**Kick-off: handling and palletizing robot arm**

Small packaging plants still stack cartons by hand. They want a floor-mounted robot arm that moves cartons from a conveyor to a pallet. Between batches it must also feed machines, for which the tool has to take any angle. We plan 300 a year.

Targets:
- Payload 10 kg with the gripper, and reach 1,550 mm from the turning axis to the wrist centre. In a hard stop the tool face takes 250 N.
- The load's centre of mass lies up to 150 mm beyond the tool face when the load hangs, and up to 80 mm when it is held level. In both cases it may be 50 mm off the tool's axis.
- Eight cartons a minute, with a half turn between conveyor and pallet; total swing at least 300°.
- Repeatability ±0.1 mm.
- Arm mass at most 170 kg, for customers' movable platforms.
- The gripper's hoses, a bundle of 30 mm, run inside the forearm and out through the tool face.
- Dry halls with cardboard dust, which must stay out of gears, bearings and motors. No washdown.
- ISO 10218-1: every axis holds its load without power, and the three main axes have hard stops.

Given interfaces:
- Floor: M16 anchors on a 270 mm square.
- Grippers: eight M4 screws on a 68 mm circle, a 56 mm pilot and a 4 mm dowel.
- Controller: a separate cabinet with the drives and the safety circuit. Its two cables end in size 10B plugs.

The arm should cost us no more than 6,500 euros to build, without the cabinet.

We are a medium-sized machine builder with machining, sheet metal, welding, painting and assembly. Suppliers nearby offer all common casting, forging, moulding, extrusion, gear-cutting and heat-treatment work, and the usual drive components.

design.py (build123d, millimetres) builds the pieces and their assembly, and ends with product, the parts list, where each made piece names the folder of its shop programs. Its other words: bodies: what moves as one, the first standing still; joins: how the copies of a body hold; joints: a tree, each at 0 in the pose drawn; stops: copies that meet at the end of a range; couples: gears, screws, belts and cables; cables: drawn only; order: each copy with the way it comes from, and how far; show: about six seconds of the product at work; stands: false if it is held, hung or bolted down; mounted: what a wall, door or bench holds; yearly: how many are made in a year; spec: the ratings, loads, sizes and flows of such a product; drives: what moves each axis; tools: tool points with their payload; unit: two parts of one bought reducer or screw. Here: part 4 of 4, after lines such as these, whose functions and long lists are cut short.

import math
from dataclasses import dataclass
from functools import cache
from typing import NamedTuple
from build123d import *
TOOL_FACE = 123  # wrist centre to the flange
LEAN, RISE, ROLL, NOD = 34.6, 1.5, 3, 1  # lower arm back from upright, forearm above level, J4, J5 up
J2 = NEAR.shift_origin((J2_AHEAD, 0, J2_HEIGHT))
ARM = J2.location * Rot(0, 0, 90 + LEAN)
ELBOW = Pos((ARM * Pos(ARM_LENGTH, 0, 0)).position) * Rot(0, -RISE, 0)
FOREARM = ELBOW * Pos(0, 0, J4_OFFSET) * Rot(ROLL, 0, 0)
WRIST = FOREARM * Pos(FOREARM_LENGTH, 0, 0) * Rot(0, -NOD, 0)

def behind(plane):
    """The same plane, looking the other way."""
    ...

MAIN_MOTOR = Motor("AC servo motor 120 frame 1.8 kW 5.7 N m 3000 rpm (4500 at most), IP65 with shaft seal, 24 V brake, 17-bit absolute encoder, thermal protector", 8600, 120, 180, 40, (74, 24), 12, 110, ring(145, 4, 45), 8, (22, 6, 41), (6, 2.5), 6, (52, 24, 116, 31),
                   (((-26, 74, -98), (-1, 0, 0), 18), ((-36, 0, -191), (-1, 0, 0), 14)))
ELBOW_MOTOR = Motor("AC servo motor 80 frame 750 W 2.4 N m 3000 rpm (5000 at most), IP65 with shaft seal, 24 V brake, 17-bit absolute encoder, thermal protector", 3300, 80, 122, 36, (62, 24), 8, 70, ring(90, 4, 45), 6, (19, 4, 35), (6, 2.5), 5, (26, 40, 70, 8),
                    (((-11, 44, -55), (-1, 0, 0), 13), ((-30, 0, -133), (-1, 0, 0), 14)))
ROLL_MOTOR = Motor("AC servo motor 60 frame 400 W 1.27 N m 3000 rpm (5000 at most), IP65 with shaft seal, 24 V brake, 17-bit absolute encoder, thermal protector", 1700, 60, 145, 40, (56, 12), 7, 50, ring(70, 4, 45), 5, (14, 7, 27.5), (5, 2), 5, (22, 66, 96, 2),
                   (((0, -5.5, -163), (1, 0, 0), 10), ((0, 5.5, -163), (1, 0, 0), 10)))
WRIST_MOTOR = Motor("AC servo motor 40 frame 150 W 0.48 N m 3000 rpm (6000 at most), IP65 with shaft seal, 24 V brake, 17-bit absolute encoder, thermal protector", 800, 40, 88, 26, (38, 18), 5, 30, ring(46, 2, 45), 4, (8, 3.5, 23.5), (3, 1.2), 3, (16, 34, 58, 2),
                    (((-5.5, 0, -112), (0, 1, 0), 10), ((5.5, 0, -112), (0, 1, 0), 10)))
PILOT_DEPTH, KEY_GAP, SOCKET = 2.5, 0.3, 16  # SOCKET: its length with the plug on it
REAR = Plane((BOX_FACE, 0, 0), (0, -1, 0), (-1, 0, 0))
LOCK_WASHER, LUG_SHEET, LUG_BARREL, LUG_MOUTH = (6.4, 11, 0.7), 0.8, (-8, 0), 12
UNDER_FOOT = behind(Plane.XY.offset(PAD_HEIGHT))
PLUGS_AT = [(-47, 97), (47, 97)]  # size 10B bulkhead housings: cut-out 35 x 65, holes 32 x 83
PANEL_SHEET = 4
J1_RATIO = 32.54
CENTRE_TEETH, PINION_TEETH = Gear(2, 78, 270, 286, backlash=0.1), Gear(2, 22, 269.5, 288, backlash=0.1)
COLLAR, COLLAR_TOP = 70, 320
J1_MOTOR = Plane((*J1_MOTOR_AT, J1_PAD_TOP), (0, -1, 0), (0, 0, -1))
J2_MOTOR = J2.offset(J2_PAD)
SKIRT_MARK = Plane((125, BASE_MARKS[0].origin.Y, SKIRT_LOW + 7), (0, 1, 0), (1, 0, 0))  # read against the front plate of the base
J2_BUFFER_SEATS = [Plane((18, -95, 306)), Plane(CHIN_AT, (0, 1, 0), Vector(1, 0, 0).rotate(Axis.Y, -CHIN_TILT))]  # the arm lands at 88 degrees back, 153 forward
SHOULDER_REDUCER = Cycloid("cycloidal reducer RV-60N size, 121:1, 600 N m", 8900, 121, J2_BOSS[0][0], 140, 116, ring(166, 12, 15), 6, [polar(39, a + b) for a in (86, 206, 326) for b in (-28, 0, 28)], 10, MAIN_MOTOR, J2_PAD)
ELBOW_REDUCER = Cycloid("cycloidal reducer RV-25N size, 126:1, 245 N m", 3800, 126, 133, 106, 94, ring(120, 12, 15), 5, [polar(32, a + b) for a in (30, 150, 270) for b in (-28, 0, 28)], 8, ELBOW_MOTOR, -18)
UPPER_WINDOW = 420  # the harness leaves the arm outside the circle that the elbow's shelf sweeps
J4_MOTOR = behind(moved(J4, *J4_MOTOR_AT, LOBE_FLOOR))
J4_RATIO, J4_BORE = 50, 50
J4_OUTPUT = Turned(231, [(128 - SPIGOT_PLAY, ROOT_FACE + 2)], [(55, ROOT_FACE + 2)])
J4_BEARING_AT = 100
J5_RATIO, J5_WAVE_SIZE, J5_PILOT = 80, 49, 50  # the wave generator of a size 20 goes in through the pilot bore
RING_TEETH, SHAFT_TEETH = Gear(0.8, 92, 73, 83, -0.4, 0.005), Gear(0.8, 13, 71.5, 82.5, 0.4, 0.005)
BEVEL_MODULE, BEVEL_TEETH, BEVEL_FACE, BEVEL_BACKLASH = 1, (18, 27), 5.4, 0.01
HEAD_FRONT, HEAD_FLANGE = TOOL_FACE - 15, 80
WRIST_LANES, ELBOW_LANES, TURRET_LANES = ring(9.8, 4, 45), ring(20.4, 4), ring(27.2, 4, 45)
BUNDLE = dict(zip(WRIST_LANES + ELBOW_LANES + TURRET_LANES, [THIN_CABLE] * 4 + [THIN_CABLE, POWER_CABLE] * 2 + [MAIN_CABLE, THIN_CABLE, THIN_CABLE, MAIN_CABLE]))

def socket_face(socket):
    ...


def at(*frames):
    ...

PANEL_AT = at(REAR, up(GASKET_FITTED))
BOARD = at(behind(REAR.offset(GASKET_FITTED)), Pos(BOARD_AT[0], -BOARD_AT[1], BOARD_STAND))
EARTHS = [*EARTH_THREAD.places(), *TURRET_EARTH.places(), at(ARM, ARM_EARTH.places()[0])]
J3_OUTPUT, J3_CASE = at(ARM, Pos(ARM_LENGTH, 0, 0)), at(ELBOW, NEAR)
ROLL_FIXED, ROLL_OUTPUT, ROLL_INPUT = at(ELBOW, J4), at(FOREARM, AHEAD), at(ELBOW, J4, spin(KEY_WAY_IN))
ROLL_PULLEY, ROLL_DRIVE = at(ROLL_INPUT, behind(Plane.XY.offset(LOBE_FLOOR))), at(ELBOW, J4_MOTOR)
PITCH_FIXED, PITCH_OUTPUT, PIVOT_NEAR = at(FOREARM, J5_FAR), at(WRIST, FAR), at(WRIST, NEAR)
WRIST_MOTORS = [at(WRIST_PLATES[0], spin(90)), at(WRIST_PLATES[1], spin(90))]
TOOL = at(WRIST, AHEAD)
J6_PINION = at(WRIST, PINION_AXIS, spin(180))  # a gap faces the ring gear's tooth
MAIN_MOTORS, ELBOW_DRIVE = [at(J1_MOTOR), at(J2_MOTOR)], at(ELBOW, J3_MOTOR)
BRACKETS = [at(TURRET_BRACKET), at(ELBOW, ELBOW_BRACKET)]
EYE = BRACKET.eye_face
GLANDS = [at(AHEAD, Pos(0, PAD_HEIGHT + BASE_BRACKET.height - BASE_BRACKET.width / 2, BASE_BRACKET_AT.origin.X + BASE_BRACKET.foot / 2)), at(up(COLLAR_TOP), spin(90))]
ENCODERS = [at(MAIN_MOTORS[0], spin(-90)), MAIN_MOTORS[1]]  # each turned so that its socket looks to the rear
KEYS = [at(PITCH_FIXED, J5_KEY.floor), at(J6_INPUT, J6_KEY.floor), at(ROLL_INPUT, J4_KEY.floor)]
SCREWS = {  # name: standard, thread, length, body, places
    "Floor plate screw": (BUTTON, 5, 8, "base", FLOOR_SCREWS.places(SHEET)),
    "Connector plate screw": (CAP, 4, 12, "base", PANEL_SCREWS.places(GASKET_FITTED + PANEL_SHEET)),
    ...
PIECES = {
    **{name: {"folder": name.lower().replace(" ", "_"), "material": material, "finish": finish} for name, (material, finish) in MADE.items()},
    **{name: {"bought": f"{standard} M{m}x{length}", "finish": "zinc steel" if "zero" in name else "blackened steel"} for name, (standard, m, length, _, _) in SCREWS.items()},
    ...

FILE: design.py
def copies(*names):
    """A name without a number stands for all screws of that name, or for copy 1."""
    return [copy for name in names for copy in ([f"{name}-{k + 1}" for k in range(len(SCREWS[name][4]))] if name in SCREWS else [name if name.rpartition("-")[2].isdigit() else f"{name}-1"])]


def motor_case(label, k=1):
    return [f"{label} {part}-{k}" for part in ("stator", "brake", "encoder")]


def rings(label, side, *numbers):
    return [f"{label} bearing {side} ring-{k}" for k in numbers]


BODIES = {
    "base": ["Base"],
    "turret": ["Turret", "J1 reducer case", "J1 case O-ring", "J1 tube seal", *rings("Thin", "outer", 1), *motor_case("Main motor"), *motor_case("Main motor", 2), "Main motor O-ring-1", "Main motor O-ring-2",
               "J2 reducer case", "J2 case O-ring", "Hose clamp", "Harness bracket-1", "Grommet-1", "J2 pointer", "Zero plate-3", "Earth lug-2", "Earth lock washer-2",
               "Gland plate", "Harness gland-2", "J2 buffer-1", "J2 buffer-2"],
    "J1 gear": ["Centre gear", "J1 reducer input", *rings("Thin", "inner", 1)],
    "J1 rotor": ["Main motor rotor-1", "J1 pinion", "Pinion washer"],
    "J2 rotor": ["Main motor rotor-2", "J2 reducer input"],
    "lower arm": ["Lower arm", "J2 reducer output", "J2 output O-ring", "J3 reducer output", "J3 output O-ring", "Hub cap", "Arm grommet-1", "Arm grommet-2", "Earth lug-3", "Earth lock washer-3", "Zero plate-4", "J3 dog"],
    "elbow": ["Elbow housing", "J3 reducer case", "J3 case O-ring", *motor_case("J3 motor"), "J3 motor O-ring", "Elbow stop", "Stop sleeve", "Small buffer-1", "Small buffer-2", "Buffer sleeve-1", "Buffer sleeve-2", "Harness bracket-2", "Grommet-2",
              "J4 circular spline", "J4 case O-ring", "J4 shaft seal", *rings("Roll", "outer", 1), "J4 motor plate", *motor_case("J4 motor"), "J4 belt", "Rear cover", "Tail housing", *rings("Tail", "outer", 1)],
    "J3 rotor": ["J3 motor rotor", "J3 reducer input"],
    "J4 shaft": ["J4 input shaft", "J4 wave generator", "J4 pulley", "J4 pulley key", "Guide tube seal", *rings("Roll", "inner", 1)],
    "J4 rotor": ["J4 motor rotor", "J4 motor pulley", "J4 pulley flange"],
    "forearm": ["Forearm", "J4 flexspline", "Guide tube", "Near cover", "Far cover", "Wrist motor plate-1", "Wrist motor plate-2", *motor_case("Wrist motor"), *motor_case("Wrist motor", 2), "J5 belt", "J6 belt",
                "J5 cartridge", "J5 circular spline", "J5 shaft seal", *rings("Small", "outer", 1, 2), *rings("Thin", "outer", 2), *rings("Tail", "inner", 1), "Guide tube O-ring", "Cable tongue", "Cable tie-1", "Cable tie-2"],
    "J5 shaft": ["J5 input shaft", "J5 wave generator", "J5 pulley", "J5 pulley flange", "J5 pulley key", "J5 pulley shim", "Wave generator washer", *rings("Small", "inner", 1, 2)],
    "J5 rotor": ["Wrist motor rotor-1", "Wrist motor pulley-1", "Wrist pulley flange-1"],
    "wrist": ["Wrist body", "J5 flexspline", "Trunnion", *rings("Thin", "inner", 2), *rings("Input", "outer", 1, 2), "J6 shaft seal", *rings("Small", "outer", 3, 4), *rings("Needle", "outer", 1), "Eccentric sleeve",
              "Wrist head", "Seal ring", "Flange seal", "Ring gear seal", *rings("Flange", "outer", 1)],
    "J6 pinion": ["Pinion shaft", "Bevel gear", "Bevel shim", *rings("Small", "inner", 3, 4), *rings("Needle", "inner", 1)],
    "J6 shaft": ["J6 input shaft", "Bevel pinion", "J6 pulley", "J6 pulley flange", "J6 pulley key", "J6 pulley shim", "Bevel pinion shim", *rings("Input", "inner", 1, 2)],
    "J6 rotor": ["Wrist motor rotor-2", "Wrist motor pulley-2", "Wrist pulley flange-2"],
    "flange": ["Tool flange", "Ring gear", "Clamp ring", *rings("Flange", "inner", 1)],
}
# The lip seals have their nominal sizes; their rubber jackets stand 0.2 to 0.3 over them
PRESSED = [*((copy, shaft) for label, numbers, shaft in (("Thin", (1,), "Centre gear"), ("Thin", (2,), "Trunnion"), ("Roll", (1,), "J4 input shaft"), ("Flange", (1,), "Tool flange"), ("Small", (1, 2), "J5 input shaft"),
                                                         ("Small", (3, 4), "Pinion shaft"), ("Input", (1, 2), "J6 input shaft")) for copy in rings(label, "inner", *numbers)),
           ("Tail bearing outer ring", "Tail housing"), ("Needle bearing outer ring", "Eccentric sleeve"), ("Stop sleeve", "Elbow stop"), ("Buffer sleeve-1", "Small buffer-1"), ("Buffer sleeve-2", "Small buffer-2"),
           ("J1 tube seal", "Turret"), ("J4 shaft seal", "Elbow housing"), ("Guide tube seal", "J4 input shaft"), ("J5 shaft seal", "J5 cartridge"), ("J6 shaft seal", "Trunnion"),
           ("Flange seal", "Seal ring"), ("Ring gear seal", "Wrist body"), ("Harness gland-1", "Base bracket"), ("Harness gland-2", "Gland plate")]
# With retaining compound: gears and pulleys, beside a key or a set screw on a flat, and the bearing that locates J4's wave generator
RETAINED = [("Bevel pinion", "J6 input shaft"), ("Bevel gear", "Pinion shaft"), *((f"{axis} pulley", f"{axis} input shaft") for axis in ("J4", "J5", "J6")), ("Roll bearing outer ring", "Elbow housing")]
TIED = [("Cable tie-1", "Cable tongue"), ("Cable tie-2", "Cable tongue")]


def spot(frame, x=0, y=0, z=0):
    return [round(v, 3) for v in at(frame, Pos(x, y, z)).position]


def way(frame, x=0, y=0, z=1):
    return [round(v, 6) for v in (at(frame, Pos(x, y, z)).position - at(frame).position).normalized()]


def hinge(name, carrier, body, frame, z, limits=None, pose=0):
    """The limits count from the zero pose: lower arm upright, forearm level, flange forward."""
    return {"name": name, "type": "hinge", "on": carrier, "moves": body, "at": spot(frame, z=z), "axis": way(frame), **({"range": [v - pose for v in limits]} if limits else {})}


def put(frame, side, travel, *names):
    """From the +z (side 1) or the -z side (-1) of a frame."""
    return {"put": [name for n in names for name in ([n] if n[0] == "@" else copies(n))], "from": way(frame, z=side), "travel": travel}


def first(*names):
    return {"put": copies(*names)}


def screw_in(name):
    _, m, length, _, places = SCREWS[name]
    return put(places[0], 1, length + 2, name)


def group(name, *steps):
    return {"group": name, "steps": list(steps)}


def whole_motor(label, k=1):
    return [*motor_case(label, k), f"{label} rotor-{k}"]


def whole_bearing(label, k=1):
    return rings(label, "inner", k) + rings(label, "outer", k)


def wrist_drive(axis, k, *set_screws):
    frame = WRIST_MOTORS[k - 1]
    return [group(f"{axis} drive", first(*whole_motor("Wrist motor", k)), put(frame, 1, 30, f"Wrist motor plate-{k}"), screw_in(f"{axis} motor screw"), put(frame, 1, 25, f"Wrist motor pulley-{k}")),
            put(frame, 1, 125, f"@{axis} drive"), screw_in(f"{axis} plate screw"),
            put(frame, 1, 20, f"{axis} pulley shim"), put(KEYS[k - 1], 1, 4, f"{axis} pulley key"), put(frame, 1, 20, f"{axis} pulley"), *map(screw_in, set_screws), put(frame, 1, 20, f"{axis} belt"),
            put(frame, 1, 10, f"{axis} pulley flange"), screw_in(f"{axis} flange screw"), put(frame, 1, 10, f"Wrist pulley flange-{k}"), screw_in(f"{axis} end screw")]


def earth(link, k):
    return [put(EARTHS[k - 1], 1, 20, f"Earth lock washer-{k}"), put(EARTHS[k - 1], 1, 20, f"Earth lug-{k}"), screw_in(f"{link} earth screw")]


UPRIGHT = Location()
# The covers, the wrist head, the trunnion and both faces of the J5 reducer are closed on liquid sealant
ORDER = [
    first("Base"), put(UPRIGHT, -1, 20, "Cable tube O-ring"), put(UPRIGHT, -1, 330, "Cable tube"), screw_in("Cable tube screw"), *earth("Base", 1),
    put(UPRIGHT, 1, 40, "J1 stop pin"), screw_in("Stop pin screw"), screw_in("Fixing hole plug"), screw_in("J1 drain plug"), put(UPRIGHT, 1, 10, "Zero plate-1", "Zero plate-2"), screw_in("Base zero screw"),
    group("J1 reducer", first("J1 reducer case", "J1 reducer carrier", "J1 reducer input"), put(UPRIGHT, 1, 20, "Centre gear"), screw_in("Centre gear screw"), put(UPRIGHT, 1, 20, *whole_bearing("Thin")),
          put(UPRIGHT, 1, 60, "J1 case O-ring"), put(UPRIGHT, -1, 10, "J1 carrier O-ring")),
    group("turret", first("Turret"), put(UPRIGHT, -1, 110, "J1 tube seal"), put(UPRIGHT, -1, 110, "@J1 reducer"), screw_in("J1 case screw"), put(SKIRT_MARK, 1, 10, "Zero plate-3"), screw_in("Skirt zero screw"),
          *(put(face, 1, 10, f"J2 buffer-{k + 1}") for k, face in enumerate(J2_BUFFER_SEATS))),
    put(UPRIGHT, 1, 135, "@turret"), screw_in("J1 carrier screw"), screw_in("Grease plug"), *earth("Turret", 2),
    group("turret gland", first("Gland plate"), put(UPRIGHT, 1, 10, "Harness gland-2")), put(UPRIGHT, 1, 10, "@turret gland"), screw_in("Gland plate screw"),
    group("J1 drive", first(*whole_motor("Main motor")), put(J1_MOTOR, 1, 50, "Main motor O-ring-1"), put(J1_MOTOR, 1, 45, "J1 pinion"), put(J1_MOTOR, 1, 10, "Pinion washer"), screw_in("J1 pinion screw")),
    put(J1_MOTOR, -1, 220, "@J1 drive"), screw_in("J1 motor screw"),
    group("J2 reducer", first("J2 reducer case", "J2 reducer output"), put(J2, -1, 95, "J2 case O-ring"), put(J2, 1, 10, "J2 output O-ring")),
    put(J2, 1, 190, "@J2 reducer"), screw_in("J2 case screw"),
    group("J2 drive", first(*whole_motor("Main motor", 2)), put(J2, 1, 50, "Main motor O-ring-2"), put(J2, 1, 40, "J2 reducer input"), put(J2, 1, 80, "J2 draw screw")),
    put(J2, -1, 170, "@J2 drive"), screw_in("J2 motor screw"),
    put(UPRIGHT, 1, 10, "J2 pointer"), screw_in("J2 zero screw"), put(UPRIGHT, 1, 20, "Hose clamp"), screw_in("Hose clamp screw"),
    group("turret eye", first("Harness bracket-1"), put(at(BRACKETS[0], EYE), 1, 10, "Grommet-1")), put(BRACKETS[0], 1, 20, "@turret eye"), screw_in("Turret bracket screw"),
    group("lower arm", first("Lower arm"), put(ARM, -1, 14, "Arm grommet-1", "Arm grommet-2"), *earth("Arm", 3), put(ARM, -1, 10, "Zero plate-4"), screw_in("Arm zero screw"),
          put(ARM, -1, 10, "J3 dog"), screw_in("Dog screw")),
    put(J2, 1, 90, "@lower arm"), screw_in("J2 output screw"), screw_in("J2 grease screw"),
    group("J3 reducer", first("J3 reducer case", "J3 reducer output"), put(J3_CASE, -1, 70, "J3 case O-ring"), put(J3_CASE, 1, 10, "J3 output O-ring")),
    group("J3 drive", first(*whole_motor("J3 motor")), put(J3_CASE, 1, 40, "J3 motor O-ring"), put(J3_CASE, 1, 35, "J3 reducer input"), put(J3_CASE, 1, 60, "J3 draw screw")),
    group("elbow eye", first("Harness bracket-2"), put(at(BRACKETS[1], EYE), 1, 10, "Grommet-2")),
    group("elbow", first("Elbow housing"), put(J3_CASE, 1, 95, "@J3 reducer"), screw_in("J3 case screw"), put(J3_CASE, -1, 190, "@J3 drive"), screw_in("J3 motor screw"),
          put(J3_CASE, 1, 40, "Elbow stop", "Small buffer-1", "Small buffer-2"), put(J3_CASE, 1, 45, "Stop sleeve", "Buffer sleeve-1", "Buffer sleeve-2"),
          screw_in("Elbow stop screw"), screw_in("Buffer screw"), put(BRACKETS[1], 1, 20, "@elbow eye"), screw_in("Elbow bracket screw"),
          screw_in("J3 grease plug"), put(ROLL_FIXED, 1, 100, "J4 shaft seal"), screw_in("J4 inlet plug"), screw_in("J4 outlet plug")),
    put(J3_CASE, -1, 40, "@elbow"), screw_in("J3 output screw"), put(J3_CASE, 1, 60, "Hub cap"), screw_in("Hub cap screw"),
    group("J4 shaft", first("J4 input shaft"), put(ROLL_FIXED, 1, 10, "Guide tube seal")),
    group("forearm", first("J4 circular spline", "J4 flexspline", "J4 wave generator"), put(ROLL_FIXED, -1, 20, "@J4 shaft"), screw_in("J4 shaft screw"), put(ROLL_FIXED, 1, 10, "Guide tube O-ring"),
          put(ROLL_FIXED, 1, 200, "Guide tube"), screw_in("Guide tube screw"), put(ROLL_FIXED, 1, 10, "Cable tongue"), screw_in("Tongue screw"),
          {"put": copies("Cable tie-1", "Cable tie-2"), "in_place": "tied"}, put(ROLL_FIXED, 1, 50, "Forearm"), screw_in("Forearm screw"),
          put(ROLL_FIXED, -1, 130, "J4 case O-ring")),
    put(ROLL_FIXED, 1, 220, "@forearm"), put(ROLL_FIXED, -1, 115, "J4 reducer screw"), put(ROLL_FIXED, -1, 55, *whole_bearing("Roll")), put(KEYS[2], 1, 4, "J4 pulley key"), put(ROLL_FIXED, -1, 45, "J4 pulley"),
    put(SCREWS["J4 set screw"][4][0], 1, 50, "J4 set screw"), screw_in("Key hole plug"),
    group("J4 drive", first(*whole_motor("J4 motor")), put(ROLL_DRIVE, 1, 35, "J4 motor plate"), screw_in("J4 motor screw"), put(ROLL_DRIVE, 1, 30, "J4 motor pulley")),
    put(ROLL_DRIVE, 1, 220, "@J4 drive"), put(ROLL_DRIVE, 1, 50, "J4 plate screw"), put(ROLL_DRIVE, 1, 30, "J4 belt"), put(ROLL_DRIVE, 1, 15, "J4 pulley flange"), screw_in("J4 end screw"),
    put(ROLL_DRIVE, 1, 20, "Rear cover"), screw_in("Rear cover screw"),
    group("tail", first("Tail housing"), put(ROLL_FIXED, 1, 12, *whole_bearing("Tail"))), put(ROLL_DRIVE, 1, 20, "@tail"), screw_in("Tail housing screw"),
    group("pinion", first("Eccentric sleeve"), put(TOOL, 1, 15, *whole_bearing("Needle")), put(TOOL, 1, 70, "Pinion shaft"), put(TOOL, -1, 35, *whole_bearing("Small", 4)), put(TOOL, -1, 30, *whole_bearing("Small", 3)),
          put(TOOL, -1, 20, "Bevel shim")),
    group("flange", first("Tool flange"), put(TOOL, -1, 40, "Flange seal"), put(TOOL, -1, 40, "Seal ring"), put(TOOL, -1, 30, *whole_bearing("Flange")), put(TOOL, -1, 20, "Clamp ring"),
          put(TOOL, -1, 10, "Ring gear"), screw_in("Ring gear screw")),
    group("wrist", first("Wrist body"), {"put": ["Bevel gear-1"], "path": [[-6 * v for v in way(TOOL)], [40 * v for v in way(PIVOT_NEAR)]]}, put(TOOL, 1, 70, "@pinion"), screw_in("Bevel gear screw"),
          put(WRIST, 1, 45, "Rocking screw"), screw_in("J6 inlet plug"), put(TOOL, 1, 15, "Ring gear seal"), put(TOOL, 1, 30, "Wrist head"), put(TOOL, 1, 60, "Head screw"), put(TOOL, 1, 55, "@flange"), screw_in("Seal ring screw"),
          screw_in("J6 outlet plug"), put(PITCH_OUTPUT, 1, 30, "J5 flexspline", "J5 circular spline"), screw_in("J5 output screw")),
    put(TOOL, 1, 110, "@wrist"),
    group("J5 shaft", first("J5 input shaft"), put(PITCH_FIXED, 1, 40, *whole_bearing("Small", 1)), put(PITCH_FIXED, -1, 20, "J5 wave generator"), put(PITCH_FIXED, -1, 10, "Wave generator washer"), screw_in("Wave generator screw")),
    group("cartridge", first("J5 cartridge"), put(PITCH_FIXED, 1, 15, "J5 shaft seal"), put(PITCH_FIXED, -1, 45, "@J5 shaft"), put(PITCH_FIXED, 1, 25, *whole_bearing("Small", 2)), screw_in("J5 grease plug")),
    put(PITCH_FIXED, 1, 45, "@cartridge"), screw_in("J5 reducer screw"), screw_in("Cartridge screw"), screw_in("Zero hole plug"),
    group("bevel", first("J6 input shaft"), put(PIVOT_NEAR, -1, 20, *whole_bearing("Input")), put(PIVOT_NEAR, -1, 15, "Bevel pinion shim"), put(PIVOT_NEAR, -1, 20, "Bevel pinion"), screw_in("Bevel pinion screw")),
    group("trunnion", first("Trunnion"), put(PIVOT_NEAR, -1, 25, *whole_bearing("Thin", 2)), put(PIVOT_NEAR, 1, 15, "J6 shaft seal"), put(PIVOT_NEAR, -1, 45, "@bevel"), put(PIVOT_NEAR, 1, 20, *whole_bearing("Input", 2))),
    put(PIVOT_NEAR, 1, 35, "@trunnion"), screw_in("Trunnion screw"),

    *wrist_drive("J5", 1), *wrist_drive("J6", 2, "J6 set screw"),
    put(PITCH_FIXED, 1, 25, "Far cover"), screw_in("Far cover screw"), put(PIVOT_NEAR, 1, 25, "Near cover"), screw_in("Near cover screw"),
    group("panel", first("Connector plate"), put(REAR, 1, 25, "Power connector", "Encoder connector"), put(REAR, 1, 65, "Connector screw"), put(BOARD, 1, 10, *(f"Standoff-{k}" for k in (1, 2, 3, 4))),
          put(BOARD, 1, 10, "Battery board"), screw_in("Board screw")),
    put(REAR, 1, 20, "Panel gasket"), put(REAR, 1, 45, "@panel"), screw_in("Connector plate screw"),
    group("floor", first("Base bracket"), put(GLANDS[0], 1, 10, "Harness gland-1"), put(UNDER_FOOT, 1, 10, "Floor plate"), screw_in("Base bracket screw")),
    put(UNDER_FOOT, 1, 70, "@floor"), screw_in("Floor plate screw"),
]


# The harness. A station is (body, frame, point, direction, side): side is where the first of a lane's two offsets points.
def stations(body, frame, *rows):
    return [(body, frame, *row) for row in rows]


X, Y, Z = Vector(1, 0, 0), Vector(0, 1, 0), Vector(0, 0, 1)
# The harness is held by a gland on each side of J1, and the loop between them takes the twist. The bow ahead of the first lets the connector plate come out for a change of cells.
THROUGH_J1 = (stations("base", UPRIGHT, ((-84, 0, 112), X, Y), ((-46, 0, 78), X * 0.3 - Z, Y), ((4, 0, 42), X, Y), ((46, 0, 42), X, Y), ((92, 0, 87), Z, Y), ((46, 0, 132), -X, Y), ((0, 0, 178), Z, Y))
              + stations("turret", UPRIGHT, ((0, 0, COLLAR_TOP + 6), Z, Y)))
THROUGH_J2 = (stations("turret", UPRIGHT, ((58, 17.5, 410), Z, Y), ((58, 17.5, 432), Z, Y), ((-14, 6, 530), Z - X * 0.7, Y))
              + stations("lower arm", ARM, ((292, 42, -16), X, Y), ((327, 36, 19), Z, Y), ((292, 30, 54), -X, Y), ((188, 4, 42), -X, Y), ((150, 0, 80), Z, Y), ((198, 0, 126), X, Y),
                         ((UPPER_WINDOW - 46, 0, 122), X, Y), ((UPPER_WINDOW, 0, 78), -Z, Y)))
# The loop behind the elbow stays slack with the forearm folded right down.
THROUGH_J3 = stations("lower arm", ARM, ((UPPER_WINDOW + 8, 45, 36), Y + X * 0.3, Z)) + stations("elbow", ELBOW, ((-128, 40, -115), Z * 0.5 - X + Y * 0.7, -Y), ((-188, 75, -38), Z, -Y), ((-113, 54, 26), X, -Y), ((-96, 54, 26), X, -Y))
THROUGH_J4 = (stations("elbow", ELBOW, ((-25, 54, 68), X + Z * 0.4, -Y), ((18, 30, 140), Z - Y * 0.5, -Y), ((56, 0, 194), X, -Y))
              + stations("forearm", FOREARM, ((250, 0, 17.6), X, -Y), ((296, 0, 17.6), X, -Y)))


def along(route, lane=(0, 0)):
    points = []
    for body, frame, point, heading, side in route:
        heading = heading.normalized()
        side = (side - heading * side.dot(heading)).normalized()
        points.append([body, spot(frame, *(Vector(point) + side * lane[0] + heading.cross(side) * lane[1])), way(frame, *heading)])
    return points


def lug(body, k, side):
    """A wire leaves (side 1) or enters (side -1) an earth lug's barrel."""
    return [body, spot(EARTHS[k - 1], *LUG_BARREL, LOCK_WASHER[2] + LUG_MOUTH), way(EARTHS[k - 1], z=side)]


def cable(lane, motor, place, signal, route, carrier, frame, *tail):
    """From a connector's insert along the route, at the lane's offsets, and along the tail to a motor's socket for power (signal 0) or for the encoder (1)."""
    (x, y), socket = PLUGS_AT[signal], at(place, socket_face(motor.sockets[signal]))
    start = ["base", spot(PANEL_AT, x - lane[0], y + lane[1], PANEL_SHEET - 16), [1, 0, 0]]
    return {"d": BUNDLE[lane], "finish": "black rubber",
            "through": [start, *along(route, lane), *([carrier, spot(frame, *point), way(frame, *heading)] for point, heading in tail), [carrier, spot(socket, z=SOCKET), way(socket, z=-1)]]}


TO_ELBOW = THROUGH_J1 + THROUGH_J2 + THROUGH_J3
TO_WRIST = TO_ELBOW + THROUGH_J4
# Supply, from the cabinet: six drives on a 310 V link, 24 V 3 A for the brakes, 5 V 1 A for the encoders. The two-channel stop circuit in the cabinet
# takes the drives' torque off and opens the brake rail. Battery board: 3.6 V, under 1 mA, into the backup pair of each encoder cable.
# Axis   drive, rated / peak   power and brake cable, from the power connector   encoder, backup and thermal protector, from the encoder connector
# J1     8 / 24 A              4 x 1.5 + 2 x 0.5 mm2, d 9                         4 shielded pairs, d 6
# J2     8 / 24 A              4 x 1.5 + 2 x 0.5 mm2, d 9                         4 shielded pairs, d 6
# J3     4 / 12 A              4 x 0.75 + 2 x 0.3 mm2, d 7                        4 shielded pairs, d 6
# J4     2.6 / 8 A             4 x 0.5 + 2 x 0.3 mm2, d 7                         4 shielded pairs, d 6
# J5, J6 1.6 / 5 A each        4 x 0.3 + 2 x 0.3 mm2, d 6                         4 shielded pairs, d 6
# The cores are thin-walled ETFE (1.5 mm2: d 2.2) under a screen and a braided sleeve, as inside a robot; no cable has a heavy sheath.
# The power connector's 10 A contacts are joined in threes for each phase of J1 and J2, and in twos for J3; with the brakes on a common return that takes 41 of its 42.
# Each cable ends in a keyed, sealed plug on its motor; a finger reaches those of a wrist motor through the window in the opposite prong. The four wrist cables go in with
# the forearm, and part at in-line plugs beside the elbow's bracket for a change of the J4 belt. The harness is tied fast at every grommet too
CABLES = [
    cable(TURRET_LANES[0], MAIN_MOTOR, MAIN_MOTORS[0], 0, THROUGH_J1, "turret", UPRIGHT, ((-60, 22, 392), Y * 0.3 - X + Z * 0.2), ((-126, 84, 409), Y), ((-126, 142, 409), Y), ((-96, 172, 409), X)),
    cable(TURRET_LANES[1], MAIN_MOTOR, ENCODERS[0], 1, THROUGH_J1, "turret", UPRIGHT, ((-24, 4, 400), Z - X * 0.3), ((-74, 72, 478), Z + Y)),
    cable(TURRET_LANES[3], MAIN_MOTOR, MAIN_MOTORS[1], 0, THROUGH_J1, "turret", UPRIGHT, ((44, 20, 364), X + Y * 0.4 + Z * 0.2), ((80, 66, 370), Y), ((83, 130, 424), Z)),
    cable(TURRET_LANES[2], MAIN_MOTOR, ENCODERS[1], 1, THROUGH_J1, "turret", UPRIGHT, ((36, 2, 351), X + Y * 0.5 + Z * 0.1), ((80, 56, 350), Y), ((80, 196, 376), Y)),
    cable(ELBOW_LANES[1], ELBOW_MOTOR, ELBOW_DRIVE, 0, TO_ELBOW, "elbow", ELBOW),
    cable(ELBOW_LANES[0], ELBOW_MOTOR, ELBOW_DRIVE, 1, TO_ELBOW, "elbow", ELBOW, ((-74, 50, 8), Y * 0.8 - Z + X * 0.3), ((-72, 110, -6), Y)),
    cable(ELBOW_LANES[3], ROLL_MOTOR, ROLL_DRIVE, 0, TO_ELBOW, "elbow", ELBOW, ((-40, 70, 70), X + Y * 0.4 + Z * 0.2), ((98, 138, 84), X + Y * 0.5 + Z * 0.2), ((244, 174, 153), X)),
    cable(ELBOW_LANES[2], ROLL_MOTOR, ROLL_DRIVE, 1, TO_ELBOW, "elbow", ELBOW, ((-36, 86, 59), X + Y * 0.3), ((104, 152, 78), X + Y * 0.4 + Z * 0.1), ((244, 174, 142), X)),
    cable(WRIST_LANES[1], WRIST_MOTOR, WRIST_MOTORS[0], 0, TO_WRIST, "forearm", FOREARM, ((346, 36, 35), X + Y * 0.8), ((400, 50, 34), X), ((421, 29, 37), -Y), ((421, -20, 42), -Y)),
    cable(WRIST_LANES[3], WRIST_MOTOR, WRIST_MOTORS[0], 1, TO_WRIST, "forearm", FOREARM, ((346, 22, 54), X + Y * 1.2 + Z * 0.8), ((376, 50, 68), X), ((402, 50, 68), X), ((429, 25, 64), -Y), ((429, -24, 54), -Y)),
    cable(WRIST_LANES[2], WRIST_MOTOR, WRIST_MOTORS[1], 1, TO_WRIST, "forearm", FOREARM, ((336, 22, 40), X + Y * 1.2 + Z * 0.6)),
    cable(WRIST_LANES[0], WRIST_MOTOR, WRIST_MOTORS[1], 0, TO_WRIST, "forearm", FOREARM, ((338, 14, 32), X + Y * 1.4 + Z * 0.6)),
    {"d": 3, "finish": "black rubber", "through": [["base", spot(BOARD, 0, 31, 10), [1, 0, 0]], ["base", spot(PANEL_AT, 24, 70, -42), [0, -1, 0]], ["base", spot(PANEL_AT, PLUGS_AT[1][0], 76, PANEL_SHEET - 16), [-1, 0, 0]]]},
    # Protective earth: from the power connector to the base, and across J2 to the lower arm; the other links have it from their motors' earth cores.
    {"d": 3, "finish": "green rubber", "through": [["base", spot(PANEL_AT, PLUGS_AT[0][0], 122, PANEL_SHEET - 16), [1, 0, 0]],
                                                   *along(stations("base", UPRIGHT, ((-60, 84, 132), X, Z), ((-32, 56, 138), -Y, Z), ((-66, 24, 144), -X, Z))), lug("base", 1, -1)]},
    {"d": 3, "finish": "green rubber", "through": [lug("turret", 2, 1), *along(THROUGH_J2[:5], (-8, -8)), *along(stations("lower arm", ARM, ((262, -14, 42), -X - Y * 0.4, Z))), lug("lower arm", 3, -1)]},
]

product = {
    "name": "Six-axis hollow-wrist handling and palletizing robot arm, 10 kg, 1550 mm",
    "yearly": 300,
    "pieces": PIECES,
    "bodies": {body: copies(*names, *(name for name, screw in SCREWS.items() if screw[3] == body)) for body, names in BODIES.items()},
    "joins": [[*copies(*pair), join] for pairs, join in ((PRESSED, "press"), (RETAINED, "glue"), (TIED, "tie")) for pair in pairs],
    "joints": [
        hinge("J1", "base", "turret", UPRIGHT, 233, (-170, 170)),
        hinge("J2", "turret", "lower arm", behind(J2), -60, (-85, 150), -LEAN),
        hinge("J3", "lower arm", "elbow", J3_CASE, 60, (-90, 170), RISE - LEAN),
        hinge("J4", "elbow", "forearm", ROLL_FIXED, J4_OUTPUT.start, (-170, 170), ROLL),
        hinge("J5", "forearm", "wrist", PITCH_FIXED, 0, (-120, 120), -NOD),
        hinge("J6", "wrist", "flange", TOOL, HEAD_FRONT - 5, (-360, 360)),
        hinge("J1 gear", "turret", "J1 gear", UPRIGHT, 278),
        hinge("J1 rotor", "turret", "J1 rotor", behind(J1_MOTOR), 0),
        hinge("J2 rotor", "turret", "J2 rotor", behind(J2_MOTOR), 0),
        hinge("J3 rotor", "elbow", "J3 rotor", ELBOW_DRIVE, 0),
        hinge("J4 shaft", "elbow", "J4 shaft", ROLL_FIXED, J4_BEARING_AT + 5),
        hinge("J4 rotor", "elbow", "J4 rotor", at(ELBOW, behind(J4_MOTOR)), 0),
        hinge("J5 shaft", "forearm", "J5 shaft", PITCH_FIXED, 65),
        hinge("J5 rotor", "forearm", "J5 rotor", WRIST_MOTORS[0], 0),
        hinge("J6 pinion", "wrist", "J6 pinion", J6_PINION, 45),
        hinge("J6 shaft", "wrist", "J6 shaft", PIVOT_NEAR, 70),
        hinge("J6 rotor", "forearm", "J6 rotor", WRIST_MOTORS[1], 0),
    ],
    "stops": [{"joint": joint, "at": angle - pose, "between": copies(*pair)} for joint, angle, pose, *pair in (
        ("J1", -171.3, 0, "J1 stop pin", "Turret"), ("J1", 171.3, 0, "J1 stop pin", "Turret"), ("J2", -88, -LEAN, "J2 buffer-1", "Lower arm"), ("J2", 153.2, -LEAN, "J2 buffer-2", "Lower arm"),
        ("J3", -91.2, RISE - LEAN, "Small buffer-2", "J3 dog"), ("J3", 171.2, RISE - LEAN, "Small buffer-1", "J3 dog"))],
    "couples": [
        {"follows": "J1 gear", "drive": "J1", "ratio": -J1_RATIO, "between": copies("J1 reducer input", "J1 reducer carrier"), "unit": True},
        {"follows": "J1 rotor", "drive": "J1 gear", "ratio": -CENTRE_TEETH.teeth / PINION_TEETH.teeth, "between": copies("J1 pinion", "Centre gear")},
        {"follows": "J2 rotor", "drive": "J2", "ratio": -SHOULDER_REDUCER.ratio, "between": copies("J2 reducer input", "J2 reducer output"), "unit": True},
        {"follows": "J3 rotor", "drive": "J3", "ratio": -ELBOW_REDUCER.ratio, "between": copies("J3 reducer input", "J3 reducer output"), "unit": True},
        {"follows": "J4 shaft", "drive": "J4", "ratio": -J4_RATIO, "between": copies("J4 wave generator", "J4 flexspline"), "unit": True},
        {"follows": "J4 rotor", "drive": "J4 shaft", "between": copies("J4 motor pulley", "J4 pulley"), "belt": "J4 belt-1"},
        {"follows": "J5 shaft", "drive": "J5", "ratio": -J5_RATIO, "between": copies("J5 wave generator", "J5 flexspline"), "unit": True},
        {"follows": "J5 rotor", "drive": "J5 shaft", "between": copies("Wrist motor pulley-1", "J5 pulley"), "belt": "J5 belt-1"},
        {"follows": "J6 pinion", "drive": "J6", "ratio": -RING_TEETH.teeth / SHAFT_TEETH.teeth, "between": copies("Pinion shaft", "Ring gear")},
        {"follows": "J6 shaft", "drive": "J6 pinion", "ratio": -BEVEL_TEETH[1] / BEVEL_TEETH[0], "between": copies("Bevel pinion", "Bevel gear")},
        # This belt passes the J5 pivot, so its motor also turns 3.33 degrees for each degree of J5
        {"follows": "J6 rotor", "drive": "J6 shaft", "between": copies("Wrist motor pulley-2", "J6 pulley"), "belt": "J6 belt-1"},
    ],
    # J1 to J5 are rated by their reducers or motors, whichever gives less; J6 by its bevel pair, to which its drive limits the current.
    "drives": [
        {"joint": "J1", "by": ["Main motor stator-1", "Main motor rotor-1"], "rated": 490, "peak": 1225, "speed": 200, "brake": True},
        {"joint": "J2", "by": ["Main motor stator-2", "Main motor rotor-2"], "rated": 550, "peak": 1500, "speed": 200, "brake": True},
        {"joint": "J3", "by": ["J3 motor stator-1", "J3 motor rotor-1"], "rated": 240, "peak": 610, "speed": 200, "brake": True},
        {"joint": "J4", "by": ["J4 motor stator-1", "J4 motor rotor-1"], "rated": 43, "peak": 92, "speed": 260, "brake": True},
        {"joint": "J5", "by": ["Wrist motor stator-1", "Wrist motor rotor-1"], "rated": 24, "peak": 51, "speed": 360, "brake": True},
        {"joint": "J6", "by": ["Wrist motor stator-2", "Wrist motor rotor-2"], "rated": 12, "peak": 20, "speed": 600, "brake": True, "with": "J5"},
    ],
    "tools": [{"on": "Tool flange-1", "at": spot(TOOL, z=TOOL_FACE), "payload_kg": 10}],
    "cables": CABLES,
    "order": ORDER,
    "show": [
        {"move": {"J1": -60, "J2": 55, "J3": 35, "J4": -3, "J5": 72}, "seconds": 1.2},
        {"move": {"J2": 78, "J3": 32, "J5": 46}, "seconds": 0.7},
        {"move": {"J2": 40, "J3": 35, "J5": 87}, "seconds": 0.7},
        {"move": {"J1": 115, "J6": 180}, "seconds": 1.3},
        {"move": {"J2": 70, "J3": 42, "J5": 64, "J6": 270}, "seconds": 0.7},
        {"move": {"J1": 50, "J2": 25, "J3": 40, "J4": 90, "J5": -50, "J6": 90}, "seconds": 1},
        {"move": {"J1": 0, "J2": 0, "J3": 0, "J4": 0, "J5": 0, "J6": 0}, "seconds": 0.9},
    ],
    "stands": False,
    "mounted": ["Base-1"],
    "spec": {"grams": 150000,
             "loads": [{"on": "Tool flange-1", "newtons": 250, "way": [0, 0, -1]}],  # the payload at 2.5 g
             "mates": [["Base-1", "holes 270"], ["Tool flange-1", "PCD 68"]]},
}
